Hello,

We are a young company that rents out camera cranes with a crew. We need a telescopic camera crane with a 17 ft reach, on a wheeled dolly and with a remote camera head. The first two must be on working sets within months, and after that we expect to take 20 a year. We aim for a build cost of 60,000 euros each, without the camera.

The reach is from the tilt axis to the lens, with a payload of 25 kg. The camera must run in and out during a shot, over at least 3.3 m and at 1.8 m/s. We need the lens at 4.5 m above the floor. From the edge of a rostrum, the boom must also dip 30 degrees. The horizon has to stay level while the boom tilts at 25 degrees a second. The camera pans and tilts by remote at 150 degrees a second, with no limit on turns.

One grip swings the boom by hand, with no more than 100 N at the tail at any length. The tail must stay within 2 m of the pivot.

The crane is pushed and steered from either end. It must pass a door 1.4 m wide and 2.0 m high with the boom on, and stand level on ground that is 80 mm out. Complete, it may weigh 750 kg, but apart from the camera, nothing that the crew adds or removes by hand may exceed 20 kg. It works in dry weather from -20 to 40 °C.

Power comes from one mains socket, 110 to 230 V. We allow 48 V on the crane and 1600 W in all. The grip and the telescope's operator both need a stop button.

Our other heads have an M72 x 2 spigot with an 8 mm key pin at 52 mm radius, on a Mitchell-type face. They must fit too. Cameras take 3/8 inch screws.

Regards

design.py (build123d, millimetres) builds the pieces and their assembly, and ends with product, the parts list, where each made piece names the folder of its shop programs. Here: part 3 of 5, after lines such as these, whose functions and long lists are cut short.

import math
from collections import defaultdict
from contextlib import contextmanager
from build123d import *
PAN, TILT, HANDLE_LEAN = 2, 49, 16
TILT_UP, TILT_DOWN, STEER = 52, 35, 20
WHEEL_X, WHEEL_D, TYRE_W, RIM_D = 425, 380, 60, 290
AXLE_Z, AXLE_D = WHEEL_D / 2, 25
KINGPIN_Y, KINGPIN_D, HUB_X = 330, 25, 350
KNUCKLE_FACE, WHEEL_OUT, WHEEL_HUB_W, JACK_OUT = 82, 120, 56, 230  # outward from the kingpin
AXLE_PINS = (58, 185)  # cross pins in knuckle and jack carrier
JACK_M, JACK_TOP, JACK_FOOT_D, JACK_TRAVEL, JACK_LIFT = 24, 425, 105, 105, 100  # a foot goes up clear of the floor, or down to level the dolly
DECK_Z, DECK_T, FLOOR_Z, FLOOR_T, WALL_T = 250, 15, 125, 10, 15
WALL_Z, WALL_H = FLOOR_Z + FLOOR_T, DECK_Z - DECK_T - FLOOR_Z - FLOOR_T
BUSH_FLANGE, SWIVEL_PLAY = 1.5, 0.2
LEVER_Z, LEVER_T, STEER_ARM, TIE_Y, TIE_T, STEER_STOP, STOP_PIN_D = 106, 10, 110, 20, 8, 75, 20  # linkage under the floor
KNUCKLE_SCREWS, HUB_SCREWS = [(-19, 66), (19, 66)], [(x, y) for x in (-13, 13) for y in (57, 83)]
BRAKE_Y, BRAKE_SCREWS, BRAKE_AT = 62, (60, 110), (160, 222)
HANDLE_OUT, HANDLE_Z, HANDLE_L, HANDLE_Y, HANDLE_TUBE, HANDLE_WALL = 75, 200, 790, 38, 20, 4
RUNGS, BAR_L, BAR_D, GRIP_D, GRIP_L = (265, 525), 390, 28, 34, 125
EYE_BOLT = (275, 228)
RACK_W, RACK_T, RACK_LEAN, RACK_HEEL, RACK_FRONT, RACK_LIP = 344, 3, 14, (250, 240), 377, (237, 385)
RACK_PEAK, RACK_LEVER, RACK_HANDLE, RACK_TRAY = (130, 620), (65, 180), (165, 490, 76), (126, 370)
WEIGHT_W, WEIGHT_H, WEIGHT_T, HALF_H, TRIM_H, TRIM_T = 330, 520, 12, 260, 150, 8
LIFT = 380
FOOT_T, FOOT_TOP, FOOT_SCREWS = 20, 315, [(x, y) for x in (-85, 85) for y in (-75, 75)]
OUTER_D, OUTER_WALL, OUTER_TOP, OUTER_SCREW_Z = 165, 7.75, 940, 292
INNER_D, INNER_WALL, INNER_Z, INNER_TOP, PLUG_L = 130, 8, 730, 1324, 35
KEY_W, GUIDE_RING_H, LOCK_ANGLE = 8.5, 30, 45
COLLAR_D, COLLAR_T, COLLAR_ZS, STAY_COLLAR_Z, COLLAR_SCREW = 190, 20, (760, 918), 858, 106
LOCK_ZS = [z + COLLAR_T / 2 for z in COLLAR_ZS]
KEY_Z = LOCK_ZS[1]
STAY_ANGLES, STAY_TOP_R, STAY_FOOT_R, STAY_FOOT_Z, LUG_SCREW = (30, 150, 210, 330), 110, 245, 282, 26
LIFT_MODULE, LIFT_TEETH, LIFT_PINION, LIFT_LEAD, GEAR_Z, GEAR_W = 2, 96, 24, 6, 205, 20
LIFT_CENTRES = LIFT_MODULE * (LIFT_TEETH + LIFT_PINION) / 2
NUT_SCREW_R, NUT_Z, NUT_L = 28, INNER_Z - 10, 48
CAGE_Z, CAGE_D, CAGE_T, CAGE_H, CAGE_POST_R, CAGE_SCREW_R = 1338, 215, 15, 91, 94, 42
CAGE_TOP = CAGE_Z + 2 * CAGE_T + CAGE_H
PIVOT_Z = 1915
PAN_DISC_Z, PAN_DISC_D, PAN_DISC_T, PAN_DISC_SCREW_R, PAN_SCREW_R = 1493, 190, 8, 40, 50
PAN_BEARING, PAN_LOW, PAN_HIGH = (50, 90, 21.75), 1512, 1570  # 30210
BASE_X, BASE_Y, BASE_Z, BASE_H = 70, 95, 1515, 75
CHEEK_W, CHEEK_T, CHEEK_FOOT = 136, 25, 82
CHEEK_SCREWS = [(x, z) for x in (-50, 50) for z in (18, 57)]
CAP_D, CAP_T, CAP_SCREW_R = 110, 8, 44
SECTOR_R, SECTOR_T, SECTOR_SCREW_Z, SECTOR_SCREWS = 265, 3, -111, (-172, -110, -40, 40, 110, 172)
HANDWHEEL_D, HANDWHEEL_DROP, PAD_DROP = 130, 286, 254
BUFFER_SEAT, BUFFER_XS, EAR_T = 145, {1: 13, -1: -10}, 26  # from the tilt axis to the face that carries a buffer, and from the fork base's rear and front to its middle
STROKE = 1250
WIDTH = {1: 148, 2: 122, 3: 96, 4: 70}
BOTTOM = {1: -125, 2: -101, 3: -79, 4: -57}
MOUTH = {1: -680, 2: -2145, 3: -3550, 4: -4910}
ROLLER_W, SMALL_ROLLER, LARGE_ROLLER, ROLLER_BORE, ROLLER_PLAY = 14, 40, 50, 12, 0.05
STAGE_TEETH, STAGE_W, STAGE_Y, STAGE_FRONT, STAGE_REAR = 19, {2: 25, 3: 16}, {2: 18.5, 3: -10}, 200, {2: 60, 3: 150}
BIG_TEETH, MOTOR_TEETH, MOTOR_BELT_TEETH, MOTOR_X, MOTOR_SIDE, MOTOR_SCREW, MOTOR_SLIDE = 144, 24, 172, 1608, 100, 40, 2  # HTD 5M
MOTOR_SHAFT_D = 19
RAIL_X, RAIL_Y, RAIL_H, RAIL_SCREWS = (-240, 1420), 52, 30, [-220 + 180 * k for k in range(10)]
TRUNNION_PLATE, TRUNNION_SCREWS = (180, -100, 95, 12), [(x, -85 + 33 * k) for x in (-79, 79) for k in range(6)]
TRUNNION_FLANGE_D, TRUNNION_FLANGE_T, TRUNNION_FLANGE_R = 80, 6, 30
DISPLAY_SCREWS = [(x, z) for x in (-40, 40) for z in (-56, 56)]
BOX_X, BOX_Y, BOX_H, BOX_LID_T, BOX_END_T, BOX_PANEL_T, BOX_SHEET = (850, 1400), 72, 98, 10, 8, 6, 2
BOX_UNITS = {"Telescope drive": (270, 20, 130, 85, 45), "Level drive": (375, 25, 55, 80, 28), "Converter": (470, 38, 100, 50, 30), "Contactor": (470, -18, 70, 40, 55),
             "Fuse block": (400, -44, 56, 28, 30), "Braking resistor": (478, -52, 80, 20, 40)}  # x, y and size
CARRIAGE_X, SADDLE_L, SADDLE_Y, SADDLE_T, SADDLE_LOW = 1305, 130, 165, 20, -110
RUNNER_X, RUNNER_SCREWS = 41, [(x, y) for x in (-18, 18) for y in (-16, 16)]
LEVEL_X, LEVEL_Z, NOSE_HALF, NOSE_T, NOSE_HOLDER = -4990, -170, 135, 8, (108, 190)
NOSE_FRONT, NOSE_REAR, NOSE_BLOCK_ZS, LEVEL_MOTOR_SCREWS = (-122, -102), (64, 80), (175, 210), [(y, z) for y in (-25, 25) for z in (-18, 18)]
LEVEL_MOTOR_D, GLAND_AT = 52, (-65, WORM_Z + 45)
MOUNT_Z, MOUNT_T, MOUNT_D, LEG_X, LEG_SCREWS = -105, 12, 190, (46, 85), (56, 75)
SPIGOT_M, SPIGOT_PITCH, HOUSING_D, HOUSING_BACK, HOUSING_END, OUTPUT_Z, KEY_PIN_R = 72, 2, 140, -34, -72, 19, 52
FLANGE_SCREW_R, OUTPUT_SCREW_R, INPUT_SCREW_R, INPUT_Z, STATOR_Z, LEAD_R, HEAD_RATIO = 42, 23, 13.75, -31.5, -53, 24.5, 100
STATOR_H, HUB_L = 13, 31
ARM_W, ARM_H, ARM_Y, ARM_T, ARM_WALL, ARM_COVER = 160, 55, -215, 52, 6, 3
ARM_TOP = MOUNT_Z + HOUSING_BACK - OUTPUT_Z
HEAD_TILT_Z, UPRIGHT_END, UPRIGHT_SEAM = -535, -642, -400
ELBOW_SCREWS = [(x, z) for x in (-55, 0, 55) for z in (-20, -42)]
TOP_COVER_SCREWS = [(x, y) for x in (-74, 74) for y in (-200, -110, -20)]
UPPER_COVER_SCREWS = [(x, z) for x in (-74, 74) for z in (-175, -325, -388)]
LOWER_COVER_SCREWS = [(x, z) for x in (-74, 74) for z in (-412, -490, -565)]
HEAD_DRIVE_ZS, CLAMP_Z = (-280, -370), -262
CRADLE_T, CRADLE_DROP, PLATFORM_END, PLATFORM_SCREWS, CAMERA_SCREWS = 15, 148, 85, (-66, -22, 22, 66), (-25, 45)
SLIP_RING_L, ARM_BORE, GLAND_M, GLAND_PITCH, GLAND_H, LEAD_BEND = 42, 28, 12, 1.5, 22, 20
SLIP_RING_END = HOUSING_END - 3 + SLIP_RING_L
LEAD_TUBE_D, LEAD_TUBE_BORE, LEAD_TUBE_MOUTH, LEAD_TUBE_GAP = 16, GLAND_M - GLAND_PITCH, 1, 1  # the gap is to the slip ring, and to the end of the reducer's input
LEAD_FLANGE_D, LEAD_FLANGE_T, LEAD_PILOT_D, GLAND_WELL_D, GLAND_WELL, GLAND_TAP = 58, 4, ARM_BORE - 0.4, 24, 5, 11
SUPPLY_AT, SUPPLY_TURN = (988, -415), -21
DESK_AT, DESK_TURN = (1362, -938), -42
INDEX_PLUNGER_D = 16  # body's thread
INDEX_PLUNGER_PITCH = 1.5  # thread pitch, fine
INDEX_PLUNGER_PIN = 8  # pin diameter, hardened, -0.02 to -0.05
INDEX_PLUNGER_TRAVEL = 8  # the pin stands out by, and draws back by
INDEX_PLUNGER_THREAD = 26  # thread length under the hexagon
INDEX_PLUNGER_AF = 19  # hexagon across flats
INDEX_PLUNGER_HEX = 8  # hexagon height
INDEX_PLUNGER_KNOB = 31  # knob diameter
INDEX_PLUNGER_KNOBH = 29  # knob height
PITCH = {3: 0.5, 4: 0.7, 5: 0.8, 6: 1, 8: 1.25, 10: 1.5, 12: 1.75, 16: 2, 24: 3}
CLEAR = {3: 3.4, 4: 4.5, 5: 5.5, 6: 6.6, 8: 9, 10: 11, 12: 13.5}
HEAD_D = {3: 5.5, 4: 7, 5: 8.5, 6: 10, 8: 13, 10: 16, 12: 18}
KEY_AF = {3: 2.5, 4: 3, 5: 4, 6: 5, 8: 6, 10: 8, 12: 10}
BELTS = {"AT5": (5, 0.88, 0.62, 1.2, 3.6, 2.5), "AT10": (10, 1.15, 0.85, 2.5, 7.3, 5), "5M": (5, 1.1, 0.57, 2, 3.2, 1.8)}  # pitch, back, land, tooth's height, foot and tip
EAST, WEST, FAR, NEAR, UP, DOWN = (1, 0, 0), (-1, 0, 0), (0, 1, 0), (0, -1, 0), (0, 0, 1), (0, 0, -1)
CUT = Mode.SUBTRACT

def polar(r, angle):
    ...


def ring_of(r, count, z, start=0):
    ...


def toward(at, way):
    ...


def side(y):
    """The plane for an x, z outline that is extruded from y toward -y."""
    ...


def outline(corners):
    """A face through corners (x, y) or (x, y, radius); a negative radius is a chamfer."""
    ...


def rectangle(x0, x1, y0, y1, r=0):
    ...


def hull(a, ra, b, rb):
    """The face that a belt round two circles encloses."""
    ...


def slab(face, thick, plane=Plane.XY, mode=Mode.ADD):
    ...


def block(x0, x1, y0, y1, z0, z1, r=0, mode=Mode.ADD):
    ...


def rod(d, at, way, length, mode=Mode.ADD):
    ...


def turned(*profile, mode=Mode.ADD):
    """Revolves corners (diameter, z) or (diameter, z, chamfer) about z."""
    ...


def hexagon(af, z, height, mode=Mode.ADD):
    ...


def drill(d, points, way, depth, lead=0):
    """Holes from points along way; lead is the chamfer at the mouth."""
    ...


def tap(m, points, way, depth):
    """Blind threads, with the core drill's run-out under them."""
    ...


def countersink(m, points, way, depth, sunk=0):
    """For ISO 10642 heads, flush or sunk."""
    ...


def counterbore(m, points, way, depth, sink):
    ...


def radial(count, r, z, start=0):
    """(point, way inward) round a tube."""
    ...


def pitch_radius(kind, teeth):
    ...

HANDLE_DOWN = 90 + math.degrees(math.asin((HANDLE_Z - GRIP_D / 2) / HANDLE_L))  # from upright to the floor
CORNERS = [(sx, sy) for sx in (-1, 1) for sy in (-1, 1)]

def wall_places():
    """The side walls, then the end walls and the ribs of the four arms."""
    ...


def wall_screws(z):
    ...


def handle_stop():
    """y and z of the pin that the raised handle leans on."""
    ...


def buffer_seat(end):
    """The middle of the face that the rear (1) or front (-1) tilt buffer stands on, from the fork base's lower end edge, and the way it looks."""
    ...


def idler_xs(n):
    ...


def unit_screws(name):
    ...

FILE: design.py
def lead_tube(wall):
    """Turns with the output and keeps the slip ring's lead off the fast hollow shaft. z = 0 is the flange's seat, on the wall that is screwed to the output."""
    tip, pilot, floor = SLIP_RING_END + LEAD_TUBE_GAP - OUTPUT_Z - wall, 1 + LEAD_TUBE_GAP - wall, LEAD_FLANGE_T - GLAND_WELL
    turned((0, tip), (LEAD_TUBE_D, tip, 0.8), (LEAD_TUBE_D, pilot), (LEAD_PILOT_D, pilot, 0.8), (LEAD_PILOT_D, 0), (LEAD_FLANGE_D, 0, 0.5),
           (LEAD_FLANGE_D, LEAD_FLANGE_T, 0.5), (GLAND_WELL_D, LEAD_FLANGE_T, 0.5), (GLAND_WELL_D, floor), (0, floor))
    drill(LEAD_TUBE_BORE, [(0, 0, tip)], UP, floor - tip, lead=LEAD_TUBE_MOUTH)
    drill(GLAND_M, [(0, 0, floor)], DOWN, GLAND_TAP)  # M12 x 1.5 to EN 60423, for the gland that grips the lead
    drill(CLEAR[4], ring_of(OUTPUT_SCREW_R, 8, 0), UP, LEAD_FLANGE_T)


def make_pan_lead_tube():
    with BuildPart() as tube:
        lead_tube(ARM_WALL)
    return tube.part


def make_tilt_lead_tube():
    with BuildPart() as tube:
        lead_tube(CRADLE_T)
    return tube.part


def make_head_top_arm():
    """z = 0 lies on the pan reducer's output."""
    half, high = ARM_W / 2, ARM_H - ARM_COVER
    with BuildPart() as arm:
        slab(outline([(-half, ARM_Y), (half, ARM_Y), (half, 75, 30), (-half, 75, 30)]), high, Plane.XY.offset(-high))
        slab(outline([(12 - half, ARM_Y + 18, 12), (half - 12, ARM_Y + 18, 12), (half - 12, 67, 22), (12 - half, 67, 22)]), high - ARM_WALL, Plane.XY.offset(-high), CUT)
        drill(ARM_BORE, [(0, 0, 0)], DOWN, ARM_WALL)
        drill(CLEAR[4], ring_of(OUTPUT_SCREW_R, 8, 0), DOWN, ARM_WALL)
        tap(6, [(x, ARM_Y, z) for x, z in ELBOW_SCREWS], FAR, 14)
        drill(14, [(27, ARM_Y, -31)], FAR, 19)  # cable way
        tap(3, [(x, y, -high) for x, y in TOP_COVER_SCREWS], UP, 7)
    return arm.part


def make_top_arm_cover():
    with BuildPart() as cover:
        slab(outline([(-ARM_W / 2, ARM_Y), (ARM_W / 2, ARM_Y), (ARM_W / 2, 75, 30), (-ARM_W / 2, 75, 30)]), ARM_COVER)
        countersink(3, [(x, y, 0) for x, y in TOP_COVER_SCREWS], UP, ARM_COVER)
    return cover.part


def upright_face(low, high, inset=0):
    """The upright arm's outline between two heights, with its round foot if it reaches the end."""
    half, r = ARM_W / 2 - inset, 62 - inset if low == UPRIGHT_END else 0
    return outline([(-half, low + inset, r), (half, low + inset, r), (half, high - inset, inset), (-half, high - inset, inset)])


def make_head_upright():
    """y = 0 is its inner face; heights are from the level axis."""
    with BuildPart() as arm:
        slab(upright_face(UPRIGHT_END, ARM_TOP), ARM_T, side(0))
        slab(upright_face(UPRIGHT_END, ARM_TOP, 12), ARM_T - 8, side(-8), CUT)
        drill(CLEAR[6], [(x, 0, ARM_TOP + z) for x, z in ELBOW_SCREWS], NEAR, 8)
        drill(14, [(27, 0, ARM_TOP - 31)], NEAR, 8)
        drill(SPIGOT_M + 0.4, [(0, 0, HEAD_TILT_Z)], NEAR, 8)
        drill(8.1, [(0, 0, HEAD_TILT_Z + KEY_PIN_R)], NEAR, 8)
        drill(3, [(x, 0, z) for x in (-30, 30) for z in HEAD_DRIVE_ZS], NEAR, 8)
        tap(3, [(x, -ARM_T, z) for x, z in UPPER_COVER_SCREWS + LOWER_COVER_SCREWS], FAR, 7)
    return arm.part


def make_upper_arm_cover():
    with BuildPart() as cover:
        slab(upright_face(UPRIGHT_SEAM + 0.5, ARM_TOP), ARM_COVER, side(0))
        countersink(3, [(x, -ARM_COVER, z) for x, z in UPPER_COVER_SCREWS], FAR, ARM_COVER)
        drill(4, [(sx * 58, 0, CLAMP_Z + sz * 30) for sx, sz in CORNERS], NEAR, ARM_COVER)
    return cover.part


def make_lower_arm_cover():
    with BuildPart() as cover:
        slab(upright_face(UPRIGHT_END, UPRIGHT_SEAM), ARM_COVER, side(0))
        countersink(3, [(x, -ARM_COVER, z) for x, z in LOWER_COVER_SCREWS], FAR, ARM_COVER)
    return cover.part


def make_arm_clamp():
    """The raised accessory block on the upright."""
    with BuildPart() as clamp:
        slab(rectangle(-72, 72, -46, 46, 5), 10, side(0))
        for s in (-1, 1):
            slab(rectangle(s * 41 - 6, s * 41 + 6, -36, 36, 5), 10, side(0), CUT)
        drill(CLEAR[4], [(sx * 58, 0, sz * 30) for sx, sz in CORNERS], NEAR, 10)
    return clamp.part


def make_cradle_side():
    """y = 0 lies on the tilt reducer's output."""
    with BuildPart() as plate:
        slab(outline([(-62, 62, 45), (-62, -70, 30), (-ARM_W / 2, -105, 10), (-ARM_W / 2, -CRADLE_DROP, 4), (ARM_W / 2, -CRADLE_DROP, 4), (ARM_W / 2, -105, 10),
                (62, -70, 30), (62, 62, 45)]), CRADLE_T, side(CRADLE_T))
        slab(rectangle(-52, 52, -CRADLE_DROP + 22, -CRADLE_DROP + 42, 8), CRADLE_T, side(CRADLE_T), CUT)
        drill(ARM_BORE, [(0, 0, 0)], FAR, CRADLE_T)
        drill(CLEAR[4], [(x, 0, z) for x, z, _ in ring_of(OUTPUT_SCREW_R, 8, 0)], FAR, CRADLE_T)
        drill(CLEAR[6], [(x, 0, CRADLE_T / 2 - CRADLE_DROP) for x in PLATFORM_SCREWS], FAR, CRADLE_T)
    return plate.part


def cradle_y():
    """The inner face of the cradle's side, from the pan axis."""
    return ARM_Y - HOUSING_BACK + OUTPUT_Z + CRADLE_T


def make_camera_platform():
    with BuildPart() as plate:
        slab(outline([(-ARM_W / 2, cradle_y()), (ARM_W / 2, cradle_y()), (ARM_W / 2, PLATFORM_END, 15), (-ARM_W / 2, PLATFORM_END, 15)]), CRADLE_T)
        block(-55, 55, cradle_y() + 32, -48, 0, CRADLE_T, 12, CUT)
        for x in CAMERA_SCREWS:  # slots for the 3/8 inch camera screws
            slab(hull((x, -22), 5.5, (x, 40), 5.5), CRADLE_T, mode=CUT)
        tap(6, [(x, cradle_y(), CRADLE_T / 2) for x in PLATFORM_SCREWS], FAR, 17)
    return plate.part


# ================================================================ standard parts and units
def make_screw(kind, m, length):
    """ISO 4762 cap, ISO 7380 button or ISO 10642 countersunk; the shank points to -z."""
    shank = [(0, -length), (m, -length, 0.1 * m)]
    with BuildPart() as screw:
        if kind == "Cap":
            turned(*shank, (m, 0), (HEAD_D[m], 0), (HEAD_D[m], m, 0.1 * m), (0, m))
            hexagon(KEY_AF[m], 0.45 * m, m, CUT)
        elif kind == "Button":
            turned(*shank, (m, 0), (1.9 * m if m < 6 else 1.75 * m, 0), (1.9 * m if m < 6 else 1.75 * m, 0.1 * m), (1.4 * m, 0.38 * m), (0.85 * m, 0.55 * m), (0, 0.55 * m))
            hexagon(0.62 * m, 0.15 * m, m, CUT)
        else:
            turned(*shank, (m, -0.62 * m), (2.24 * m, 0), (0, 0))
            hexagon(0.62 * m, -0.4 * m, m, CUT)
    return screw.part


def make_sleeve(bore, outside, length, edge=0):
    """Spacers, washers and plain rings, standing on z = 0."""
    with BuildPart() as sleeve:
        turned((bore, 0), (outside, 0, edge), (outside, length, edge), (bore, length))
    return sleeve.part


def make_pin(d, length):
    with BuildPart() as pin:
        turned((0, 0), (d, 0, 0.08 * d), (d, length, 0.08 * d), (0, length))
    return pin.part


def make_stud(m, length):
    with BuildPart() as stud:
        turned((0, -length), (m, -length, 0.1 * m), (m, 0, 0.1 * m), (0, 0))
    return stud.part


def make_set_screw(m, length, dog=0):
    with BuildPart() as screw:
        turned((0, -length), *([(dog, -length), (dog, 6 - length), (m, 6 - length, 0.5)] if dog else [(m, -length, 0.15 * m)]), (m, 0, 0.1 * m), (0, 0))
        hexagon(m / 2, -m / 2, m, CUT)
    return screw.part


def make_inner_ring(bore, outside, width):
    return make_sleeve(bore, bore + 0.32 * (outside - bore), width)


def make_outer_ring(bore, outside, width):
    return make_sleeve(bore + 0.32 * (outside - bore) + 0.1, outside, width, 0.3)


def make_cup(bore, outside, width):
    """A taper roller bearing's outer ring, its back on z = 0."""
    with BuildPart() as cup:
        turned((0.8 * outside, 0), (outside, 0, 1), (outside, 0.78 * width), (0.92 * outside, 0.78 * width))
    return cup.part


def make_cone(bore, outside, width):
    """Its inner ring with the rollers, the back at z = width."""
    with BuildPart() as cone:
        turned((bore, 0.08 * width), (0.8 * outside + 0.08 * 0.12 / 0.78 * outside - 0.1, 0.08 * width), (0.92 * outside - 0.1, 0.78 * width),
                (1.25 * bore, 0.85 * width), (1.25 * bore, width), (bore, width, 1))
    return cone.part


def make_flanged_bush(bore, outside, length):
    with BuildPart() as bush:
        turned((bore, 0), (outside + 7, 0), (outside + 7, BUSH_FLANGE), (outside, BUSH_FLANGE), (outside, length, 0.5), (bore, length))
    return bush.part


def make_nut(m, af, height, collar=0):
    with BuildPart() as nut:
        hexagon(af, 0, height)
        if collar:
            turned((0, height), (0.94 * af, height), (0.8 * af, height + collar), (0, height + collar))
        drill(m, [(0, 0, 0)], UP, height + collar)
    return nut.part


def make_shoulder_screw(d, shoulder, m, length):
    with BuildPart() as screw:
        turned((0, -shoulder - length), (m, -shoulder - length, 0.8), (m, -shoulder), (d, -shoulder), (d, 0), (1.5 * d, 0), (1.5 * d, 8, 0.8), (0, 8))
        hexagon(6, 3, 6, CUT)
    return screw.part


def make_key(w, h, length):
    with BuildPart() as key:
        slab(hull((0, (w - length) / 2), w / 2, (0, (length - w) / 2), w / 2), h, Plane.YZ)
    return key.part


def make_star_knob(d, m, length):
    with BuildPart() as knob:
        turned((0, -length), (m, -length, 0.1 * m), (m, 0), (0.6 * d, 0), (0.45 * d, 0.3 * d), (0, 0.3 * d))
        slab(outline([(*polar(0.56 * d if k % 2 else 0.36 * d, 30 * k), 0.1 * d) for k in range(12)]), 0.3 * d, Plane.XY.offset(0.3 * d))
    return knob.part

def make_clamping_lever(m, length, reach):
    """The handle points along +x."""
    with BuildPart() as lever:
        turned((0, -length), (m, -length, 0.1 * m), (m, 0), (1.7 * m, 0), (2.1 * m, 8), (2.1 * m, 26, 2), (0, 26))
        slab(outline([(0, 14), (reach, 26, 3), (reach, 35, 3), (0, 25)]), 1.3 * m, side(0.65 * m))
    return lever.part


def make_mat():
    with BuildPart() as mat:
        block(-WEIGHT_W / 2, WEIGHT_W / 2, RACK_T - RACK_TRAY[0] / 2, RACK_TRAY[0] / 2 - RACK_T, 0, RACK_T)
    return mat.part


def make_buffer(d, length, m, stud):
    with BuildPart() as buffer:
        turned((0, -stud), (m, -stud, 0.1 * m), (m, 0), (d, 0), (d, length, 1.5), (0, length))
    return buffer.part


def make_roller(d, bore=ROLLER_BORE, width=ROLLER_W):
    with BuildPart() as roller:
        turned((bore, 0), (bore + 8, 0), (bore + 8, 0.6), (d, 0.6, 1), (d, width - 0.6, 1), (bore + 8, width - 0.6), (bore + 8, width), (bore, width))
    return roller.part


def make_pulley(kind, teeth, belt, bore, flange, key=0, windows=0):
    """A toothed pulley, centred on z = 0; key is the width of its keyway."""
    _, _, land, tooth, foot, tip = BELTS[kind]
    r, width = pitch_radius(kind, teeth) - land, belt + 2
    corners = [polar(radius, 360 * k / teeth + math.degrees(u / r)) for k in range(teeth) for radius,
            u in ((r, -foot / 2 - 0.3), (r - tooth - 0.2, -tip / 2 - 0.3), (r - tooth - 0.2, tip / 2 + 0.3), (r, foot / 2 + 0.3))]
    with BuildPart() as pulley:
        slab(Face(Wire.make_polygon(corners)), width, Plane.XY.offset(-width / 2))
        for way in (UP, DOWN) if flange else ():
            rod(flange[0], (0, 0, way[2] * width / 2), way, flange[1])
        drill(bore, [(0, 0, -width)], UP, 2 * width)
        if key:
            block(0, bore / 2 + 0.42 * key, -key / 2, key / 2, -width, width, mode=CUT)
        if windows:
            for way in (UP, DOWN):
                turned((0.5 * r, 3 * way[2]), (2 * r - 18, 3 * way[2]), (2 * r - 18, width * way[2]), (0.5 * r, width * way[2]), mode=CUT)
            drill(0.48 * r, ring_of(0.58 * r, windows, -width), UP, 2 * width)
    return pulley.part


def make_motor_pulley():
    """A set screw, sunk under the teeth, keeps it in place along the keyed shaft."""
    blank = make_pulley("5M", MOTOR_TEETH, 25, MOTOR_SHAFT_D, (44, 1), 6)
    with BuildPart() as pulley:
        add(blank)
        drill(5, [(0, 0, 0)], FAR, pitch_radius("5M", MOTOR_TEETH))
    return pulley.part


def make_belt(kind, teeth1, teeth2, centres, width):
    """Round a pulley at the origin and one at x = centres; the teeth of the straight runs are drawn."""
    pitch, back, land, tooth, foot, tip = BELTS[kind]
    r1, r2 = pitch_radius(kind, teeth1), pitch_radius(kind, teeth2)
    lean = math.degrees(math.asin((r1 - r2) / centres))
    a, b = Vector(*polar(r1 - land, 90 - lean)), Vector(centres, 0) + Vector(*polar(r2 - land, 90 - lean))
    along, inward, free = (b - a).normalized(), Vector(*polar(1, 270 - lean)), [math.sqrt(2 * r * (tooth + 0.5)) + pitch for r in (r1, r2)]
    run = [a, *[a + along * (free[0] + k * pitch + u) + inward * h for k in range(int(((b - a).length - sum(free)) / pitch) + 1) for u,
            h in ((-foot / 2, 0), (-tip / 2, tooth), (tip / 2, tooth), (foot / 2, 0))], b]
    under = [Vector(p.X, -p.Y) for p in run]
    inside = Wire([*Wire.make_polygon(run, close=False).edges(), Edge.make_three_point_arc(b, (centres + r2 - land, 0), under[-1]),
            *Wire.make_polygon(under, close=False).edges(), Edge.make_three_point_arc(under[0], (land - r1, 0), a)])
    return Solid.extrude(Face(hull((0, 0), r1 + back, (centres, 0), r2 + back).outer_wire(), [inside]).moved(Pos(0, 0, -width / 2)), (0, 0, width))


def make_stage_belt(n):
    return make_belt("AT5", STAGE_TEETH, STAGE_TEETH, idler_xs(n)[1] - idler_xs(n)[0], STAGE_W[n])


def make_clamp_plate(size, screws, hole):
    """A belt clamp; its gripping face is z = 0, and its teeth are not drawn."""
    with BuildPart() as plate:
        block(-size[0] / 2, size[0] / 2, -size[1] / 2, size[1] / 2, 0, size[2])
        if hole == "sunk":
            countersink(4, [(x, y, size[2]) for x, y in screws], DOWN, size[2])
        else:
            drill(hole, [(x, y, 0) for x, y in screws], UP, size[2])
    return plate.part


def rail_face(play=0):
    w = 10 + play
    return outline([(-w, -play), (w, -play), (w, 6), (w - 2, 8), (w - 2, 11), (w, 13), (w, 17.5 + play), (-w, 17.5 + play), (-w, 13), (2 - w, 11), (2 - w, 8), (-w, 6)])


def make_profile_rail():
    with BuildPart() as rail:
        slab(rail_face(), RAIL_X[1] - RAIL_X[0], Plane.YZ)
        counterbore(5, [(x - RAIL_X[0], 0, 17.5) for x in RAIL_SCREWS], DOWN, 17.5, 7.5)
    return rail.part


def make_rail_runner():
    with BuildPart() as runner:
        block(-38.5, 38.5, -22, 22, 4.6, RAIL_H)
        slab(rail_face(0.05), 80, Plane.YZ.offset(-40), CUT)
        drill(5, [(x, y, RAIL_H) for x, y in RUNNER_SCREWS], DOWN, 6.5)
    return runner.part


def make_servo_motor():
    """z = 0 is its flange."""
    half = MOTOR_SIDE / 2
    with BuildPart() as motor:
        slab(rectangle(-half, half, -half, half, 4), 14, Plane.XY.offset(-14))
        slab(outline([(sx * half, sy * half, -14) for sx, sy in ((-1, -1), (1, -1), (1, 1), (-1, 1))]), 172, Plane.XY.offset(-186))
        rod(70, (0, 0, 0), UP, 3)
        rod(16, (0, half, -WIDTH[1] / 2), FAR, 8)
        drill(6, [(sx * MOTOR_SCREW, sy * MOTOR_SCREW, 0) for sx, sy in CORNERS], DOWN, 14)
        drill(19.1, [(0, 0, 3)], DOWN, 63)
    return motor.part


def make_motor_shaft(d, inside, length, key=0, flat=0):
    with BuildPart() as shaft:
        turned((0, -inside), (d, -inside), (d, length, 0.5), (0, length))
        if key:
            block(0, d / 2 + 0.4 * key, -key / 2, key / 2, length - 26, length - 3)
        if flat:
            block(d / 2 - flat, d, -d, d, length - 20, length, mode=CUT)
    return shaft.part


def make_level_motor():
    with BuildPart() as motor:
        d = LEVEL_MOTOR_D
        block(-30, 30, -d / 2 - 1, d / 2 + 1, -5, 0, 4)
        turned((0, -5), (d, -5), (d, -52), (d - 2, -52), (d - 2, -56), (d, -56), (d, -165), (d - 6, -165), (d - 6, -185, 2), (0, -185))
        rod(27.9, (0, 0, 0), UP, 2)
        drill(CLEAR[4], [(y, z, 0) for y, z in LEVEL_MOTOR_SCREWS], DOWN, 5)
        drill(10.1, [(0, 0, 2)], DOWN, 32)
    return motor.part


def make_unit(length, width, height, screws=(), hole=4, deep=8, fins=0):
    """A closed case on z = 0, with threads in its underside or, if deep is its height, holes through it."""
    with BuildPart() as case:
        block(-length / 2, length / 2, -width / 2, width / 2, 0, height, 3)
        for k in range(fins):
            block(-length, length, (k + 0.5) * width / fins - width / 2 - 2, (k + 0.5) * width / fins - width / 2 + 2, height - 8, height, mode=CUT)
        if screws:
            drill(hole, [(x, y, 0) for x, y in screws], UP, deep)
    return case.part


def make_box_unit(name):
    x, _, *size = BOX_UNITS[name]
    return make_unit(*size, [(u - x, 0) for u, _ in unit_screws(name)], fins=8 * name.endswith("drive"))


def make_threaded_unit(m, behind, *front):
    """Sockets, plugs, buttons and sensors that screw in: the thread behind z = 0, and steps (diameter, height) in front."""
    corners, z = [(0, -behind), (m, -behind, 0.5), (m, 0)], 0
    for d, height in front:
        corners += [(d, z), (d, z + height, min(1, height / 4))]
        z += height
    with BuildPart() as unit:
        turned(*[c for k, c in enumerate(corners) if k == 0 or c[:2] != corners[k - 1][:2]], (0, z))
    return unit.part


def make_snap_unit(w, h, wall, face):
    """A panel unit with a bezel and two barbs behind the wall."""
    with BuildPart() as unit:
        block(-w / 2 - 2, w / 2 + 2, -h / 2 - 2, h / 2 + 2, 0, 2.5, 1)
        block(2 - w / 2, w / 2 - 2, 2 - h / 2, h / 2 - 2, 2.5, 2.5 + face, 1)
        block(0.1 - w / 2, w / 2 - 0.1, 0.1 - h / 2, h / 2 - 0.1, -wall - 14, 0, 2)
        slab(outline([(-w / 2 - 0.4, -wall), (w / 2 + 0.4, -wall), (w / 2 - 0.2, -wall - 4), (0.2 - w / 2, -wall - 4)]), 6, side(3))
    return unit.part


def make_display():
    with BuildPart() as display:
        block(-82, 82, -64, 64, 0, 32, 8)
        block(-62, 62, -44, 44, 31, 32, 2, CUT)
        counterbore(4, [(x, y, 32) for x, y in DISPLAY_SCREWS], DOWN, 32, 26)
    return display.part


def make_cable_hook():
    with BuildPart() as hook:
        turned((0, -6), (6, -6, 0.5), (6, 0), (12, 0), (12, 3), (0, 3))
        rod(8, (0, 0, 3), UP, 42)
        rod(8, (0, -4, 41), FAR, 50)
        rod(8, (0, 42, 22), UP, 19)
    return hook.part


def make_power_supply():
    with BuildPart() as case:
        block(-155, 155, -140, 140, 8, 90, 6)
        chamfer(case.faces().sort_by(Axis.Z)[-1].edges(), 3)
        for sx, sy in CORNERS:
            rod(24, (sx * 125, sy * 110, 0), UP, 8)
            rod(8, (sx * 125, sy * 110, 90), UP, 1.5)
        rod(26, (-155, -60, 48), WEST, 40)
        rod(22, (155, 50, 48), EAST, 35)
        block(155, 160, -95, -70, 35, 65, 1)
    return case.part


def make_control_desk():
    """A joystick for pan and tilt, with a speed knob for each; the lead's plug is on its -x end."""
    with BuildPart() as desk:
        block(-150, 150, -110, 110, 8, 70, 6)
        for sx, sy in CORNERS:
            rod(24, (sx * 120, sy * 80, 0), UP, 8)
        rod(22, (-150, 0, 40), WEST, 35)
        for d, z, height in ((50, 70, 6), (12, 76, 40), (24, 116, 20)):
            rod(d, (0, 0, z), UP, height)
        for s in (-1, 1):
            rod(24, (90, s * 60, 70), UP, 16)
    return desk.part


def make_camera():
    """A compact cinema camera on its dovetail, with lens, top handle and rods; z = 0 lies on the platform, and the lens looks along -x."""
    with BuildPart() as camera:
        block(-95, 110, -32, 32, 0, 16, 3)
        block(-110, 40, -45, 45, 16, 58, 5)
        slab(rectangle(-125, 45, 58, 205, 12), 130, side(65))
        slab(rectangle(45, 100, 70, 195, 10), 100, side(50))
        for d, x, length in ((84, -125, 25), (66, -150, 42), (78, -192, 30)):
            rod(d, (x, 0, 135), WEST, length)
        drill(66, [(-222, 0, 135)], EAST, 10)
        block(-70, -20, -14, 14, 205, 218, 4)
        slab(rectangle(-222, 0, 218, 244, 10), 28, side(14))
        for y in (-30, 30):
            rod(15, (-150, y, 36), EAST, 285)
        drill(9.525, [(x, 0, 0) for x in CAMERA_SCREWS], UP, 12)
    return camera.part


def make_camera_screw():
    with BuildPart() as screw:
        turned((0, -CRADLE_T - 9), (9.525, -CRADLE_T - 9, 0.8), (9.525, 0), (24, 0), (24, 6, 1), (0, 6))
        block(-16, 16, -2, 2, 6, 18, 1)
    return screw.part


def make_reducer_housing():
    with BuildPart() as case:
        turned((26.9, -25.5), (74, -25.5, 0.8), (74, 0), (95, 0), (95, 8), (74, 8), (74, OUTPUT_Z - 1, 0.8), (62.9, OUTPUT_Z - 1), (62.9, 2), (26.9, 2))
        drill(3.5, ring_of(FLANGE_SCREW_R, 12, 0), UP, 8)
    return case.part


def make_reducer_output():
    with BuildPart() as output:
        turned((26.9, 2.3), (62, 2.3, 0.5), (62, OUTPUT_Z, 0.5), (31, OUTPUT_Z), (31, OUTPUT_Z - 1), (26.9, OUTPUT_Z - 1))
        drill(4, ring_of(OUTPUT_SCREW_R, 8, OUTPUT_Z), DOWN, 8)
    return output.part


def make_reducer_input():
    with BuildPart() as shaft:
        turned((21, INPUT_Z), (34, INPUT_Z), (34, -25.9), (26, -25.9), (26, OUTPUT_Z + 1, 0.5), (21, OUTPUT_Z + 1))
        drill(3, ring_of(INPUT_SCREW_R, 6, INPUT_Z), UP, 4.5)
    return shaft.part


def make_stator():
    with BuildPart() as stator:
        h = STATOR_H
        turned((45.6, -4.5, 1), (56.4, -4.5, 1), (56.4, 0), (59.95, 0), (59.95, h), (56.4, h), (56.4, h + 4.5, 1), (45.6, h + 4.5, 1), (45.6, h), (43, h), (43, 0), (45.6, 0))
        with Locations((0, 0, h / 2)), PolarLocations(21.5, 18):
            Box(2.4, 1.2, h, mode=CUT)
    return stator.part


def make_ring_reader():
    with BuildPart() as reader:
        turned((42, 0), (59.95, 0), (59.95, 2.5), (42, 2.5))
        drill(4.5, [(0, LEAD_R, 0)], UP, 2.5)
    return reader.part


def make_grommet():
    with BuildPart() as grommet:
        turned((3.4, -1.5), (10, -1.5, 0.5), (10, 0), (7.3, 0), (7.3, 8, 0.5), (3.4, 8))
    return grommet.part


def make_sheet_grommet():
    with BuildPart() as grommet:
        turned((19, -4), (31, -4, 0.8), (31, -2), (25, -2), (25, 0), (26.6, 0), (24, 3), (19, 3))
    return grommet.part


def make_cable_gland():
    with BuildPart() as gland:
        turned((0, -8), (GLAND_M, -8, 0.5), (GLAND_M, 7), (16.7, 7), (16.7, 17), (12, GLAND_H), (0, GLAND_H))
        hexagon(15, 0, 3.5)
        drill(6.5, [(0, 0, -8)], UP, 30)
    return gland.part


def make_index_plunger_body():
    with BuildPart() as body:
        Cylinder(INDEX_PLUNGER_D / 2, INDEX_PLUNGER_THREAD, align=(Align.CENTER, Align.CENTER, Align.MAX))
        chamfer(body.edges().group_by(Axis.Z)[0], 0.6 * INDEX_PLUNGER_PITCH)
        with BuildSketch():
            RegularPolygon(INDEX_PLUNGER_AF / 2, 6, major_radius=False)
        extrude(amount=INDEX_PLUNGER_HEX)
        Cylinder(INDEX_PLUNGER_PIN / 2 + 0.03, 4 * INDEX_PLUNGER_THREAD, mode=Mode.SUBTRACT)
    return body.part


def make_index_plunger_plunger():
    low, r = INDEX_PLUNGER_HEX + 0.3, INDEX_PLUNGER_KNOB / 2  # the knob's underside
    with BuildPart() as plunger:
        with Locations((0, 0, -INDEX_PLUNGER_THREAD - INDEX_PLUNGER_TRAVEL)):
            Cylinder(INDEX_PLUNGER_PIN / 2, INDEX_PLUNGER_THREAD + INDEX_PLUNGER_TRAVEL + low + 1, align=(Align.CENTER, Align.CENTER, Align.MIN))
        chamfer(plunger.edges().group_by(Axis.Z)[0], 0.08 * INDEX_PLUNGER_PIN)
        with BuildSketch(Plane.XZ):
            with BuildLine():
                neck = Spline((0.62 * r, low), (0.94 * r, low + 0.55 * INDEX_PLUNGER_KNOBH), tangents=((-0.1, 1), (1, 0.9)))
                rim = ThreePointArc(neck @ 1, (r, low + 0.65 * INDEX_PLUNGER_KNOBH), (0.93 * r, low + 0.76 * INDEX_PLUNGER_KNOBH))
                crown = Spline(rim @ 1, (0, low + INDEX_PLUNGER_KNOBH), tangents=((-0.6, 0.5), (-1, 0)))
                Polyline(crown @ 1, (0, low), neck @ 0)
            make_face()
        revolve(axis=Axis.Z)
    return plunger.part


def make_slip_ring():
    with BuildPart() as capsule:
        turned((0, -2.5), (33, -2.5), (33, 0), (18, 0), (18, SLIP_RING_L, 1), (0, SLIP_RING_L))
        drill(CLEAR[3], ring_of(13, 2, -2.5), UP, 2.5)
    return capsule.part


def make_tilt_encoder():
    with BuildPart() as case:
        turned((6.1, 0), (64, 0, 0.5), (64, 3), (44, 3), (44, 24, 2), (0, 24), (0, 16), (6.1, 16))
        drill(CLEAR[3], ring_of(28, 2, 0, 45), UP, 3)
    return case.part


# ================================================================ where everything goes, in the order of assembly
FORK = Rot(0, 0, PAN)
BOOM = FORK * Pos(0, 0, PIVOT_Z) * Rot(0, TILT, 0)
CARRIAGE, BOX, NOSE = BOOM * Pos(CARRIAGE_X, 0, 0), BOOM * Pos(BOX_X[0], 0, BOTTOM[1]), BOOM * Pos(LEVEL_X, 0, LEVEL_Z)
LEVEL = NOSE * Rot(0, -TILT, 0)
CRADLE = LEVEL * Pos(0, 0, HEAD_TILT_Z)
MODULES = {"pan": LEVEL * Pos(0, 0, MOUNT_Z + HOUSING_BACK) * Rot(180, 0, 0), "tilt": CRADLE * Pos(0, ARM_Y - HOUSING_BACK, 0) * Rot(-90, 0, 0)}
SUPPLY = Pos(*SUPPLY_AT, 0) * Rot(0, 0, SUPPLY_TURN)
DESK = Pos(*DESK_AT, 0) * Rot(0, 0, DESK_TURN)
WORLD = HERE = Location()
SECTION = {1: "boom", 2: "second section", 3: "third section", 4: "fourth section"}
ORDINAL = {1: "First", 2: "Second", 3: "Third", 4: "Fourth"}
ENDS, HANDS = {-1: "front", 1: "rear"}, {-1: "near", 1: "far"}
BEARINGS = {"6205": (25, 52, 15), "6005": (25, 47, 12), "6003": (17, 35, 10), "6902": (15, 28, 7), "30205": (25, 52, 16.25), "30210": PAN_BEARING}

places, bodies, joins, joints, couples, loops, stops, steps = defaultdict(list), defaultdict(list), [], [], [], [], [], [[]]
stand, idlers = [None, WORLD], {}


def point(frame, at):
    return [round(v, 3) for v in (frame * Pos(*at)).position]


def heading(frame, way):
    return [round(v, 5) for v in ((frame * Pos(*way)).position - frame.position).normalized()]


def on(body, frame=None):
    """What follows belongs to this body, and is placed in this frame."""
    stand[:] = body, stand[1] if frame is None else frame


def place(name, spots, body=None):
    first = len(places[name])
    places[name] += [stand[1] * (spot if isinstance(spot, Location) else Pos(*spot)) for spot in spots]
    names = [f"{name}-{k + 1}" for k in range(first, len(places[name]))]
    bodies[body or stand[0]] += names
    return names


def step(names, way, travel, **more):
    steps[-1].append({"put": names, "from": heading(stand[1], way), "travel": travel, **more} if steps[-1] else {"put": names})


def put(name, spots, way=UP, travel=100, join=None, to=None, **more):
    """One step: the copies come from way. Gives the first copy's name."""
    names = place(name, spots)
    step(names, way, travel, **more)
    joins.extend([copy, to, join] for copy in names if join)
    return names[0]


def screws(kind, m, length, points, way, locked=False):
    """The heads bear at points, and the shanks point along way."""
    back = tuple(-v for v in way)
    return put(f"{kind} screw{' with thread lock' * locked} M{m}x{length}", [toward(p, back) for p in points], back, length + 3)


def bearing(size, spot, inner, outer, way, travel=40):
    """inner, outer: (body, the copy that the ring is pressed on or in)."""
    rings = [place(f"Bearing {size} {ring} ring", [spot], body)[0] for ring, (body, _) in (("inner", inner), ("outer", outer))]
    step(rings, way, travel)
    joins.extend([ring, seat, "press"] for ring, (_, seat) in zip(rings, (inner, outer)) if seat)
    return rings


@contextmanager
def group(name, way, travel, **more):
    """Built aside, then put in as one."""
    frame = stand[1]
    steps.append([])
    yield
    inside = steps.pop()
    steps[-1] += [{"group": name, "steps": inside}, {"put": ["@" + name], "from": heading(frame, way), "travel": travel, **more}]


def joint(name, kind, base, at, axis, moves=None, **more):
    joints.append({"name": name, "type": kind, "on": base, "moves": moves or name, "at": point(stand[1], at), "axis": heading(stand[1], axis), **more})


def copies(name, shape):
    return [at * shape for at in places[name]]


RETRACTED, BOOM_LEVEL = {"telescope": STROKE}, {"telescope": STROKE, "tilt": -TILT}


def build_chassis():
    on("dolly", WORLD)
    put("Deck", [(0, 0, DECK_Z - DECK_T)])
    sides, ribs = wall_places()
    put("Side wall", sides, DOWN, 120)
    put("Chassis rib", ribs, DOWN, 120)
    screws("Countersunk", 8, 35, wall_screws(DECK_Z), DOWN)
    with group("lift drive", UP, 100):
        foot = put("Column foot", [(0, 0, DECK_Z)])
        put("Pinion bush", [(LIFT_CENTRES, 0, DECK_Z - BUSH_FLANGE)], DOWN, 30, "press", foot)
        put("Pinion bush", [toward((LIFT_CENTRES, 0, FOOT_TOP + BUSH_FLANGE), DOWN)], UP, 30, "press", foot)
        bearing("30205", Pos(0, 0, FOOT_TOP - 16), ("lift screw", "Lift screw-1"), ("dolly", foot), UP)
        screw, nut = place("Lift screw", [(0, 0, DECK_Z)], "lift screw") + place("Lift nut", [(0, 0, NUT_Z)], "column")
        step([screw, nut], UP, 120)
        bearing("6005", Pos(0, 0, DECK_Z), ("lift screw", screw), ("dolly", foot), DOWN, 60)
        on("lift screw")
        put("Key 6x6x30", [(6.5, 0, GEAR_Z + 23)], EAST, 10, "press", screw)
        stops.append({"joint": "lift", "at": 0, "between": [nut, put("Spacer 10x40x8", [(0, 0, NUT_Z + NUT_L)], UP, 20)]})
        screws("Cap", 10, 25, [(0, 0, NUT_Z + NUT_L + 8)], DOWN, locked=True)
    on("dolly")
    screws("Cap", 12, 35, [(x, y, DECK_Z + FOOT_T) for x, y in FOOT_SCREWS], DOWN)
    on("lift screw")
    gear = put("Lift gear", [(0, 0, GEAR_Z)], DOWN, 120)
    put("End washer M8", [(0, 0, GEAR_Z - 2)], DOWN, 20)
    screws("Button", 8, 20, [(0, 0, GEAR_Z - 2)], UP, locked=True)
    on("lift pinion")
    pinion = put("Lift pinion", [Pos(LIFT_CENTRES, 0, GEAR_Z - 2) * Rot(0, 0, 180 / LIFT_PINION)], DOWN, 240)
    put("Shaft collar", [(LIFT_CENTRES, 0, FOOT_TOP + BUSH_FLANGE + 0.1)], UP, 60, "press", pinion)
    joint("lift screw", "hinge", "dolly", (0, 0, FOOT_TOP - 8), UP)
    joint("lift pinion", "hinge", "dolly", (LIFT_CENTRES, 0, DECK_Z + 30), UP)
    couples.append({"follows": "lift screw", "drive": "lift", "ratio": -360 / LIFT_LEAD, "between": [screw, nut], "unit": True})
    couples.append({"follows": "lift pinion", "drive": "lift screw", "ratio": -LIFT_TEETH / LIFT_PINION, "between": [pinion, gear]})
    on("dolly")
    put("Chassis floor", [(0, 0, FLOOR_Z)], DOWN, 60)
    screws("Countersunk", 8, 30, wall_screws(FLOOR_Z), UP)
    put("Eye bolt", [Pos(sx * EYE_BOLT[0], sy * EYE_BOLT[1], DECK_Z) for sx, sy in CORNERS], UP, 30)


def hang_swivel(name, body, frame):
    """A knuckle or steering hub with its two bushes, on a kingpin. A red knob draws a knuckle tight against the deck; a shim leaves a hub free."""
    on(body, frame)
    with group(body, FAR, 130):
        part = put(name, [(0, 0, LEVER_Z + LEVER_T)])
        put("Kingpin bush", [(0, 0, WALL_Z + SWIVEL_PLAY)], DOWN, 50, "press", part)
        put("Kingpin bush", [toward((0, 0, WALL_Z + WALL_H - SWIVEL_PLAY), DOWN)], UP, 30, "press", part)
    on("dolly")
    put("Kingpin" if name == "Knuckle" else "Hub pin", [(0, 0, FLOOR_Z)], DOWN, 130)
    if name != "Knuckle":
        put("Spacer 10x24x1", [(0, 0, DECK_Z - 1)], UP, 20)
    put("Kingpin washer", [(0, 0, DECK_Z)], UP, 20)
    if name == "Knuckle":
        put("Kingpin knob", [(0, 0, DECK_Z + 3)], UP, 30)
    else:
        screws("Button", 10, 20, [(0, 0, DECK_Z + 3)], DOWN, locked=True)
    on(body)
    return part


def build_corner(sx, sy):
    corner, inward = f"{ENDS[sx]} {HANDS[sy]}", -sx * sy
    body, wheel = corner + " knuckle", corner + " wheel"
    knuckle = hang_swivel("Knuckle", body, Pos(sx * WHEEL_X, sy * KINGPIN_Y, 0) * Rot(0, 0, 90 - 90 * sy))
    joint(body, "hinge", "dolly", (0, 0, AXLE_Z), UP)
    put("Steering arm", [Pos(0, 0, LEVER_Z + LEVER_T / 2) * Rot(0, 90 - 90 * inward, 0)], DOWN, 30)
    screws("Cap", 10, 25, [(x, y, LEVER_Z) for x, y in KNUCKLE_SCREWS], UP, locked=True)
    axle = put("Stub axle", [Pos(0, KNUCKLE_FACE, AXLE_Z) * Rot(-90, 0, 0)], FAR, 60)
    put("Dowel pin 8x50", [toward((-25, AXLE_PINS[0], AXLE_Z), EAST)], (-inward, 0, 0), 60, "press", knuckle)
    with group(corner + " brake", UP, 130):
        put("Brake bracket", [Pos(0, BRAKE_Y, LEVER_Z + LEVER_T) * Rot(0, 0, 90 + 90 * inward)])
        put("Wheel brake lever", [Pos(-inward * BRAKE_AT[0], WHEEL_OUT - TYRE_W / 2 - 41, BRAKE_AT[1]) * Rot(90, 0, 90 + 110 * inward)], NEAR, 50)
    screws("Cap", 6, 20, [(-inward * x, BRAKE_Y, LEVER_Z) for x in BRAKE_SCREWS], UP)
    across = lambda y: Pos(0, y, AXLE_Z) * Rot(-90, 0, 0)
    with group(wheel, FAR, 130):
        on(wheel)
        rim = put("Wheel", [across(WHEEL_OUT)])
        put("Tyre", [across(WHEEL_OUT)], FAR, 70, "press", rim)
        bearing("6205", across(WHEEL_OUT - WHEEL_HUB_W / 2), (body, axle), (wheel, rim), NEAR)
        on(body)
        put("Spacer 25x32x26", [across(WHEEL_OUT - 13)], FAR, 60)
        bearing("6205", across(WHEEL_OUT + 13), (body, axle), (wheel, rim), FAR)
    joint(wheel, "hinge", body, (0, WHEEL_OUT, AXLE_Z), FAR)
    with group(corner + " jack", FAR, 70):
        carrier = put("Jack carrier", [across(WHEEL_OUT + WHEEL_HUB_W / 2)])
        nut = put("Jack nut", [(0, JACK_OUT, AXLE_Z)], DOWN, 70, "press", carrier)
        jack = place("Jack screw", [(0, JACK_OUT, 0)], corner + " jack") + place("Jack foot", [(0, JACK_OUT, 0)], corner + " jack")
        step(jack, DOWN, 300)
    put("Dowel pin 8x50", [toward((-25, AXLE_PINS[1], AXLE_Z), EAST)], EAST, 60, "press", carrier)
    joint(corner + " jack", "screw", body, (0, JACK_OUT, AXLE_Z), UP, pitch=PITCH[JACK_M], range=[mm * 360 / PITCH[JACK_M] for mm in (-JACK_LIFT, JACK_TRAVEL)])
    stops.append({"joint": corner + " jack", "at": JACK_TRAVEL * 360 / PITCH[JACK_M], "between": [jack[0], nut]})


def build_steering(sx):
    body, handle, lean = ENDS[sx] + " steering", ENDS[sx] + " handle", -HANDLE_LEAN if sx < 0 else HANDLE_DOWN
    frame = Pos(sx * HUB_X, 0, 0) * Rot(0, 0, -90 * sx)
    hub = hang_swivel("Steering hub", body, frame)
    joint(body, "hinge", "dolly", (0, 0, AXLE_Z), UP, range=[-STEER, STEER], after=BOOM_LEVEL)
    with group(ENDS[sx] + " pitman", DOWN, 40):
        arm = put("Pitman arm", [(0, 0, LEVER_Z)])
        pin = put(f"Dowel pin {STOP_PIN_D}x28", [(0, -STEER_STOP, LEVER_Z)], UP, 30, "press", arm)
    stops.extend({"joint": body, "at": s * STEER, "between": [pin, "Chassis floor-1"]} for s in (-1, 1))
    screws("Cap", 10, 25, [(x, y, LEVER_Z) for x, y in HUB_SCREWS], UP, locked=True)
    rest = put("Handle stop pin", [toward((-50, *handle_stop()), EAST)], EAST, 110, "glue", hub)  # with retaining compound
    on(handle, frame * Pos(0, HANDLE_OUT, HANDLE_Z) * Rot(-lean, 0, 0))
    with group(handle, UP if sx > 0 else FAR, 80):
        bar = put("Handle bar", [Pos(0, 0, HANDLE_L) * Rot(0, 90, 0)])
        rails = [put("Handle rail", [(s * HANDLE_Y, 0, 0)], DOWN, 30, "weld", bar) for s in (-1, 1)]
        for z in RUNGS:
            rung = put("Handle rung", [Pos(0, 0, z) * Rot(0, 90, 0)], EAST, 110, "weld", rails[0])
            joins.append([rung, rails[1], "weld"])
        for s, rail in zip((-1, 1), rails):
            put("Handle eye", [Pos(s * HANDLE_Y, 0, 0) * Rot(0, -90, 0)], DOWN, 20, "weld", rail)
        for s in (-1, 1):
            put("Grip", [toward((s * BAR_L / 2, 0, HANDLE_L), (s, 0, 0))], (s, 0, 0), 135, "press", bar)
    joint(handle, "hinge", body, (0, 0, 0), WEST, range=[-HANDLE_LEAN - lean, HANDLE_DOWN - lean], holds_by="hand", after=BOOM_LEVEL)
    stops.append({"joint": handle, "at": -HANDLE_LEAN - lean, "between": [rails[0], rest]})
    on(body)
    put("Handle pin", [toward((-HANDLE_Y - 13, 0, 0), WEST)], WEST, 125)
    put("Lock nut M10", [toward((HANDLE_Y + 13, 0, 0), EAST)], EAST, 20)
    for sy in (-1, 1):
        tie, a, b = f"{ENDS[sx]} {HANDS[sy]} tie rod", Vector(sx * (HUB_X - STEER_ARM), sy * TIE_Y), Vector(sx * (WHEEL_X - STEER_ARM), sy * KINGPIN_Y)
        on(tie, WORLD)
        put("Tie rod", [Location(Plane((a.X, a.Y, LEVER_Z - TIE_T - 0.15), x_dir=b - a, z_dir=UP))], DOWN, 20)
        joint(tie, "hinge", body, (a.X, a.Y, LEVER_Z - TIE_T / 2), UP)
        for end, owner in ((a, body), (b, f"{ENDS[sx]} {HANDS[sy]} knuckle")):
            on(owner)
            put("Tie rod screw", [toward((end.X, end.Y, LEVER_Z - TIE_T - 0.3), DOWN)], DOWN, 25)
        loops.append({"between": [tie, owner], "at": [b.X, b.Y, LEVER_Z - TIE_T / 2], "axis": UP})


def build_column():
    on("column", WORLD)
    put("Nut carrier", [(0, 0, INNER_Z)], UP, 110)
    screws("Cap", 6, 25, ring_of(NUT_SCREW_R, 4, NUT_Z - 12, 45), UP, locked=True)
    put("Inner column", [(0, 0, INNER_Z)], UP, 100)
    put("Guide ring", [(0, 0, INNER_Z)], UP, 620)
    for at, way in radial(6, INNER_D / 2, INNER_Z + PLUG_L / 2):
        screws("Cap", 6, 20, [at], way, locked=True)
    on("dolly")
    outer = put("Outer column", [(0, 0, DECK_Z + FOOT_T)], UP, 1100)
    for at, way in radial(6, OUTER_D / 2, OUTER_SCREW_Z, 30):
        screws("Button", 8, 20, [at], way)
    for name, z, turn in (("Column collar", COLLAR_ZS[0], 0), ("Stay collar", STAY_COLLAR_Z, 90), ("Upper column collar", COLLAR_ZS[1], 0)):
        on("dolly", Pos(0, 0, z) * Rot(0, 0, turn))
        put(name, [HERE], UP, 600, "clamp", outer)
        screws("Cap", 8, 40, [(COLLAR_SCREW, -20, COLLAR_T / 2)], FAR)
    on("dolly", WORLD)
    bush = put("Column bush", [(0, 0, OUTER_TOP)], UP, 460)
    put("Column key", [toward((0, INNER_D / 2 - 3.5 + 35, KEY_Z), FAR)], FAR, 40)
    for z in LOCK_ZS:
        for at, way in radial(4, INNER_D / 2 + 30, z, LOCK_ANGLE):
            outward = tuple(-v for v in way)
            put("Column lock screw", [toward(at, outward)], outward, 35)
    for a in STAY_ANGLES:
        inner = -1 if a % 180 < 90 else 1  # the stays lie on the side toward the dolly's middle line
        on("dolly", Rot(0, 0, a))
        put("Stay lug", [(STAY_FOOT_R, 0, DECK_Z)], UP, 30)
        screws("Cap", 8, 25, [(STAY_FOOT_R + s * LUG_SCREW, 0, DECK_Z + 12) for s in (-1, 1)], DOWN)
        low, high = Vector(STAY_FOOT_R, inner * 17, STAY_FOOT_Z), Vector(STAY_TOP_R, inner * 17, STAY_COLLAR_Z + COLLAR_T / 2)
        put("Stay", [Location(Plane(low, x_dir=Vector(FAR).cross(high - low), z_dir=high - low))], (0.5, 0, 0.87), 700)
        screws("Cap", 10, 30, [p + Vector(0, inner * 7, 0) for p in (low, high)], (0, -inner, 0))
    on("column", WORLD)
    cap = put("Column cap", [(0, 0, INNER_TOP)], UP, 50)
    for at, way in radial(6, INNER_D / 2 - 0.5, INNER_TOP - PLUG_L / 2):
        screws("Countersunk", 6, 20, [at], way)
    with group("cage foot", UP, 20):
        put("Lower cage disc", [(0, 0, CAGE_Z)])
        put("Cage post", ring_of(CAGE_POST_R, 4, CAGE_Z + CAGE_T), UP, 20)
        screws("Countersunk", 10, 35, ring_of(CAGE_POST_R, 4, CAGE_Z), UP)
    screws("Cap", 10, 35, ring_of(CAGE_SCREW_R, 6, CAGE_Z + CAGE_T, 30), DOWN)
    with group("cage top", UP, 30):
        put("Upper cage disc", [Pos(0, 0, CAGE_TOP) * Rot(180, 0, 0)])
        put("Pan post", [(0, 0, CAGE_TOP)], UP, 20)
        screws("Cap", 10, 25, ring_of(PAN_SCREW_R, 6, CAGE_TOP - CAGE_T, 30), UP)
    screws("Countersunk", 10, 35, ring_of(CAGE_POST_R, 4, CAGE_TOP), DOWN)
    plate = put("Pan disc", [(0, 0, PAN_DISC_Z)], UP, 110)
    screws("Countersunk", 6, 16, ring_of(PAN_DISC_SCREW_R, 6, PAN_DISC_Z + PAN_DISC_T), DOWN)
    put("Pan encoder ring", [(0, 0, PAN_DISC_Z + PAN_DISC_T)], UP, 100, "glue", plate)
    joint("lift", "slide", "dolly", (0, 0, KEY_Z), UP, "column", range=[-LIFT, 0], holds_by=["Lift screw-1", "Lift nut-1"], after=BOOM_LEVEL)
    stops.append({"joint": "lift", "at": -LIFT, "between": [cap, bush]})


def build_fork_base():
    on("fork", FORK)
    with group("fork base", UP, 100):
        base = put("Fork base", [(0, 0, BASE_Z)])
        bearing("30210", toward((0, 0, PAN_LOW + PAN_BEARING[2]), DOWN), ("column", "Pan post-1"), ("fork", base), DOWN)
        put("Pan encoder reader", [Pos(0, 78, BASE_Z) * Rot(180, 0, 0)], DOWN, 20)
        screws("Button", 4, 16, [(x, 78, BASE_Z - 9) for x in (-12, 12)], UP)
    bearing("30210", Pos(0, 0, PAN_HIGH), ("column", None), ("fork", base), UP)
    on("column", WORLD)
    put("Pan cap", [(0, 0, PAN_HIGH + PAN_BEARING[2])], UP, 20)
    screws("Countersunk", 8, 25, ring_of(14, 3, PAN_HIGH + PAN_BEARING[2] + 8), DOWN, locked=True)
    for end, name in ((1, "Buffer ear"), (-1, "Front buffer ear")):
        on("fork", FORK * Rot(0, 0, 90 - 90 * end) * Pos(BASE_X, 0, BASE_Z))
        put(name, [HERE], EAST, 40)
        screws("Cap", 6, 35, [(EAR_T, 0, z) for z in (14, 30)], WEST)
        put("Tilt buffer", [toward(*buffer_seat(end))], buffer_seat(end)[1], 20)
    on("fork", FORK)
    # The fork has no stop; in use its leads allow about half a turn each way
    joint("pan", "hinge", "column", (0, 0, BASE_Z + BASE_H / 2), UP, "fork", holds_by=["Pan brake lever-1", "Pan disc-1"])

def build_first_section():
    half, thick = WIDTH[1] / 2, TRUNNION_PLATE[3]
    on("boom", BOOM)
    with group("first section", UP, 200):
        put("First section", [(MOUTH[1], 0, 0)])
        for s in (-1, 1):
            put("Trunnion plate", [(0, s * (half + thick / 2), 0)], (0, s, 0), 20)
            put("Trunnion", [Pos(0, s * (half + thick), 0) * Rot(-90 * s, 0, 0)], (0, s, 0), 20)
            screws("Countersunk", 6, 16, [(x, s * (half + thick + TRUNNION_FLANGE_T), z) for x, z, _ in ring_of(TRUNNION_FLANGE_R, 6, 0)], (0, -s, 0), locked=True)
            screws("Button", 6, 18, [(x, s * (half + thick), z) for x, z in TRUNNION_SCREWS], (0, -s, 0))
        put("Brake sector", [(0, -half, 0)], NEAR, 20)
        screws("Button", 6, 10, [(x, -half - SECTOR_T, SECTOR_SCREW_Z) for x in SECTOR_SCREWS], FAR, locked=True)
    on("fork", FORK * Pos(0, 0, PIVOT_Z))
    put("Brake anvil", [(0, -BASE_Y, -HANDWHEEL_DROP)], WEST, 300)
    for s, name in ((-1, "Brake cheek"), (1, "Fork cheek")):
        on("fork", FORK * Pos(0, s * (BASE_Y + CHEEK_T), PIVOT_Z) * Rot(0, 0, 90 + 90 * s))
        low = BASE_Z - PIVOT_Z
        put("Dowel pin 10x28", [toward((x, CHEEK_T + 15, low + BASE_H / 2), NEAR) for x in (-28, 28)], NEAR, 30, "press", "Fork base-1")
        with group(name.lower(), NEAR, 60):
            cheek = put(name, [HERE])
            if s < 0:
                put("Brake pad", [(0, CHEEK_T, -PAD_DROP)], FAR, 20)
                screws("Cap", 5, 35, [(x, 0, -PAD_DROP) for x in (-12, 12)], FAR)
                put("Pan brake block", [(0, CHEEK_T / 2, low)], DOWN, 20)
                screws("Cap", 6, 40, [(x, CHEEK_T / 2, low - 30) for x in (-18, 18)], UP)
        screws("Cap", 10, 35, [(x, 10, low + z) for x, z in CHEEK_SCREWS], FAR)
        bearing("6205", toward((0, 5, 0), FAR), ("boom", f"Trunnion-{1 + (s > 0)}"), ("fork", cheek), NEAR)
        put("Tilt cap" if s < 0 else "Encoder cap", [Rot(90, 0, 0)], NEAR, 20)
        screws("Countersunk", 5, 16, [(x, -CAP_T, z) for x, z, _ in ring_of(CAP_SCREW_R, 4, 0)], FAR)
        if s < 0:
            put("Handwheel", [Pos(0, 0, -HANDWHEEL_DROP) * Rot(90, 0, 0)], NEAR, 70)
            put("Pan brake lever", [Pos(0, CHEEK_T - 32, PAN_DISC_Z + PAN_DISC_T / 2 - PIVOT_Z) * Rot(90, 0, -60)], NEAR, 40)
        else:
            spot = Pos(0, -CAP_T, 0) * Rot(90, 0, 0)
            encoder = place("Tilt encoder", [spot]) + place("Tilt encoder shaft", [spot], "boom")
            step(encoder, NEAR, 40)
            joins.append([encoder[1], "Trunnion-2", "glue"])
            screws("Button", 3, 10, [(x, -CAP_T - 3, z) for x, z, _ in ring_of(28, 2, 0, 45)], FAR)
    on("boom", BOOM)
    joint("tilt", "hinge", "fork", (0, 0, 0), FAR, "boom", range=[-TILT - TILT_DOWN, TILT_UP - TILT], holds_by=["Brake anvil-1", "Brake sector-1"],
            after={**RETRACTED, "level": TILT + TILT_DOWN})
    stops.extend([{"joint": "tilt", "at": TILT_UP - TILT, "between": ["First section-1", "Tilt buffer-1"]},
            {"joint": "tilt", "at": -TILT - TILT_DOWN, "between": ["First section-1", "Tilt buffer-2"]}])


def across(x, y, z, s=1):
    return toward((x, y, z), (0, s, 0))
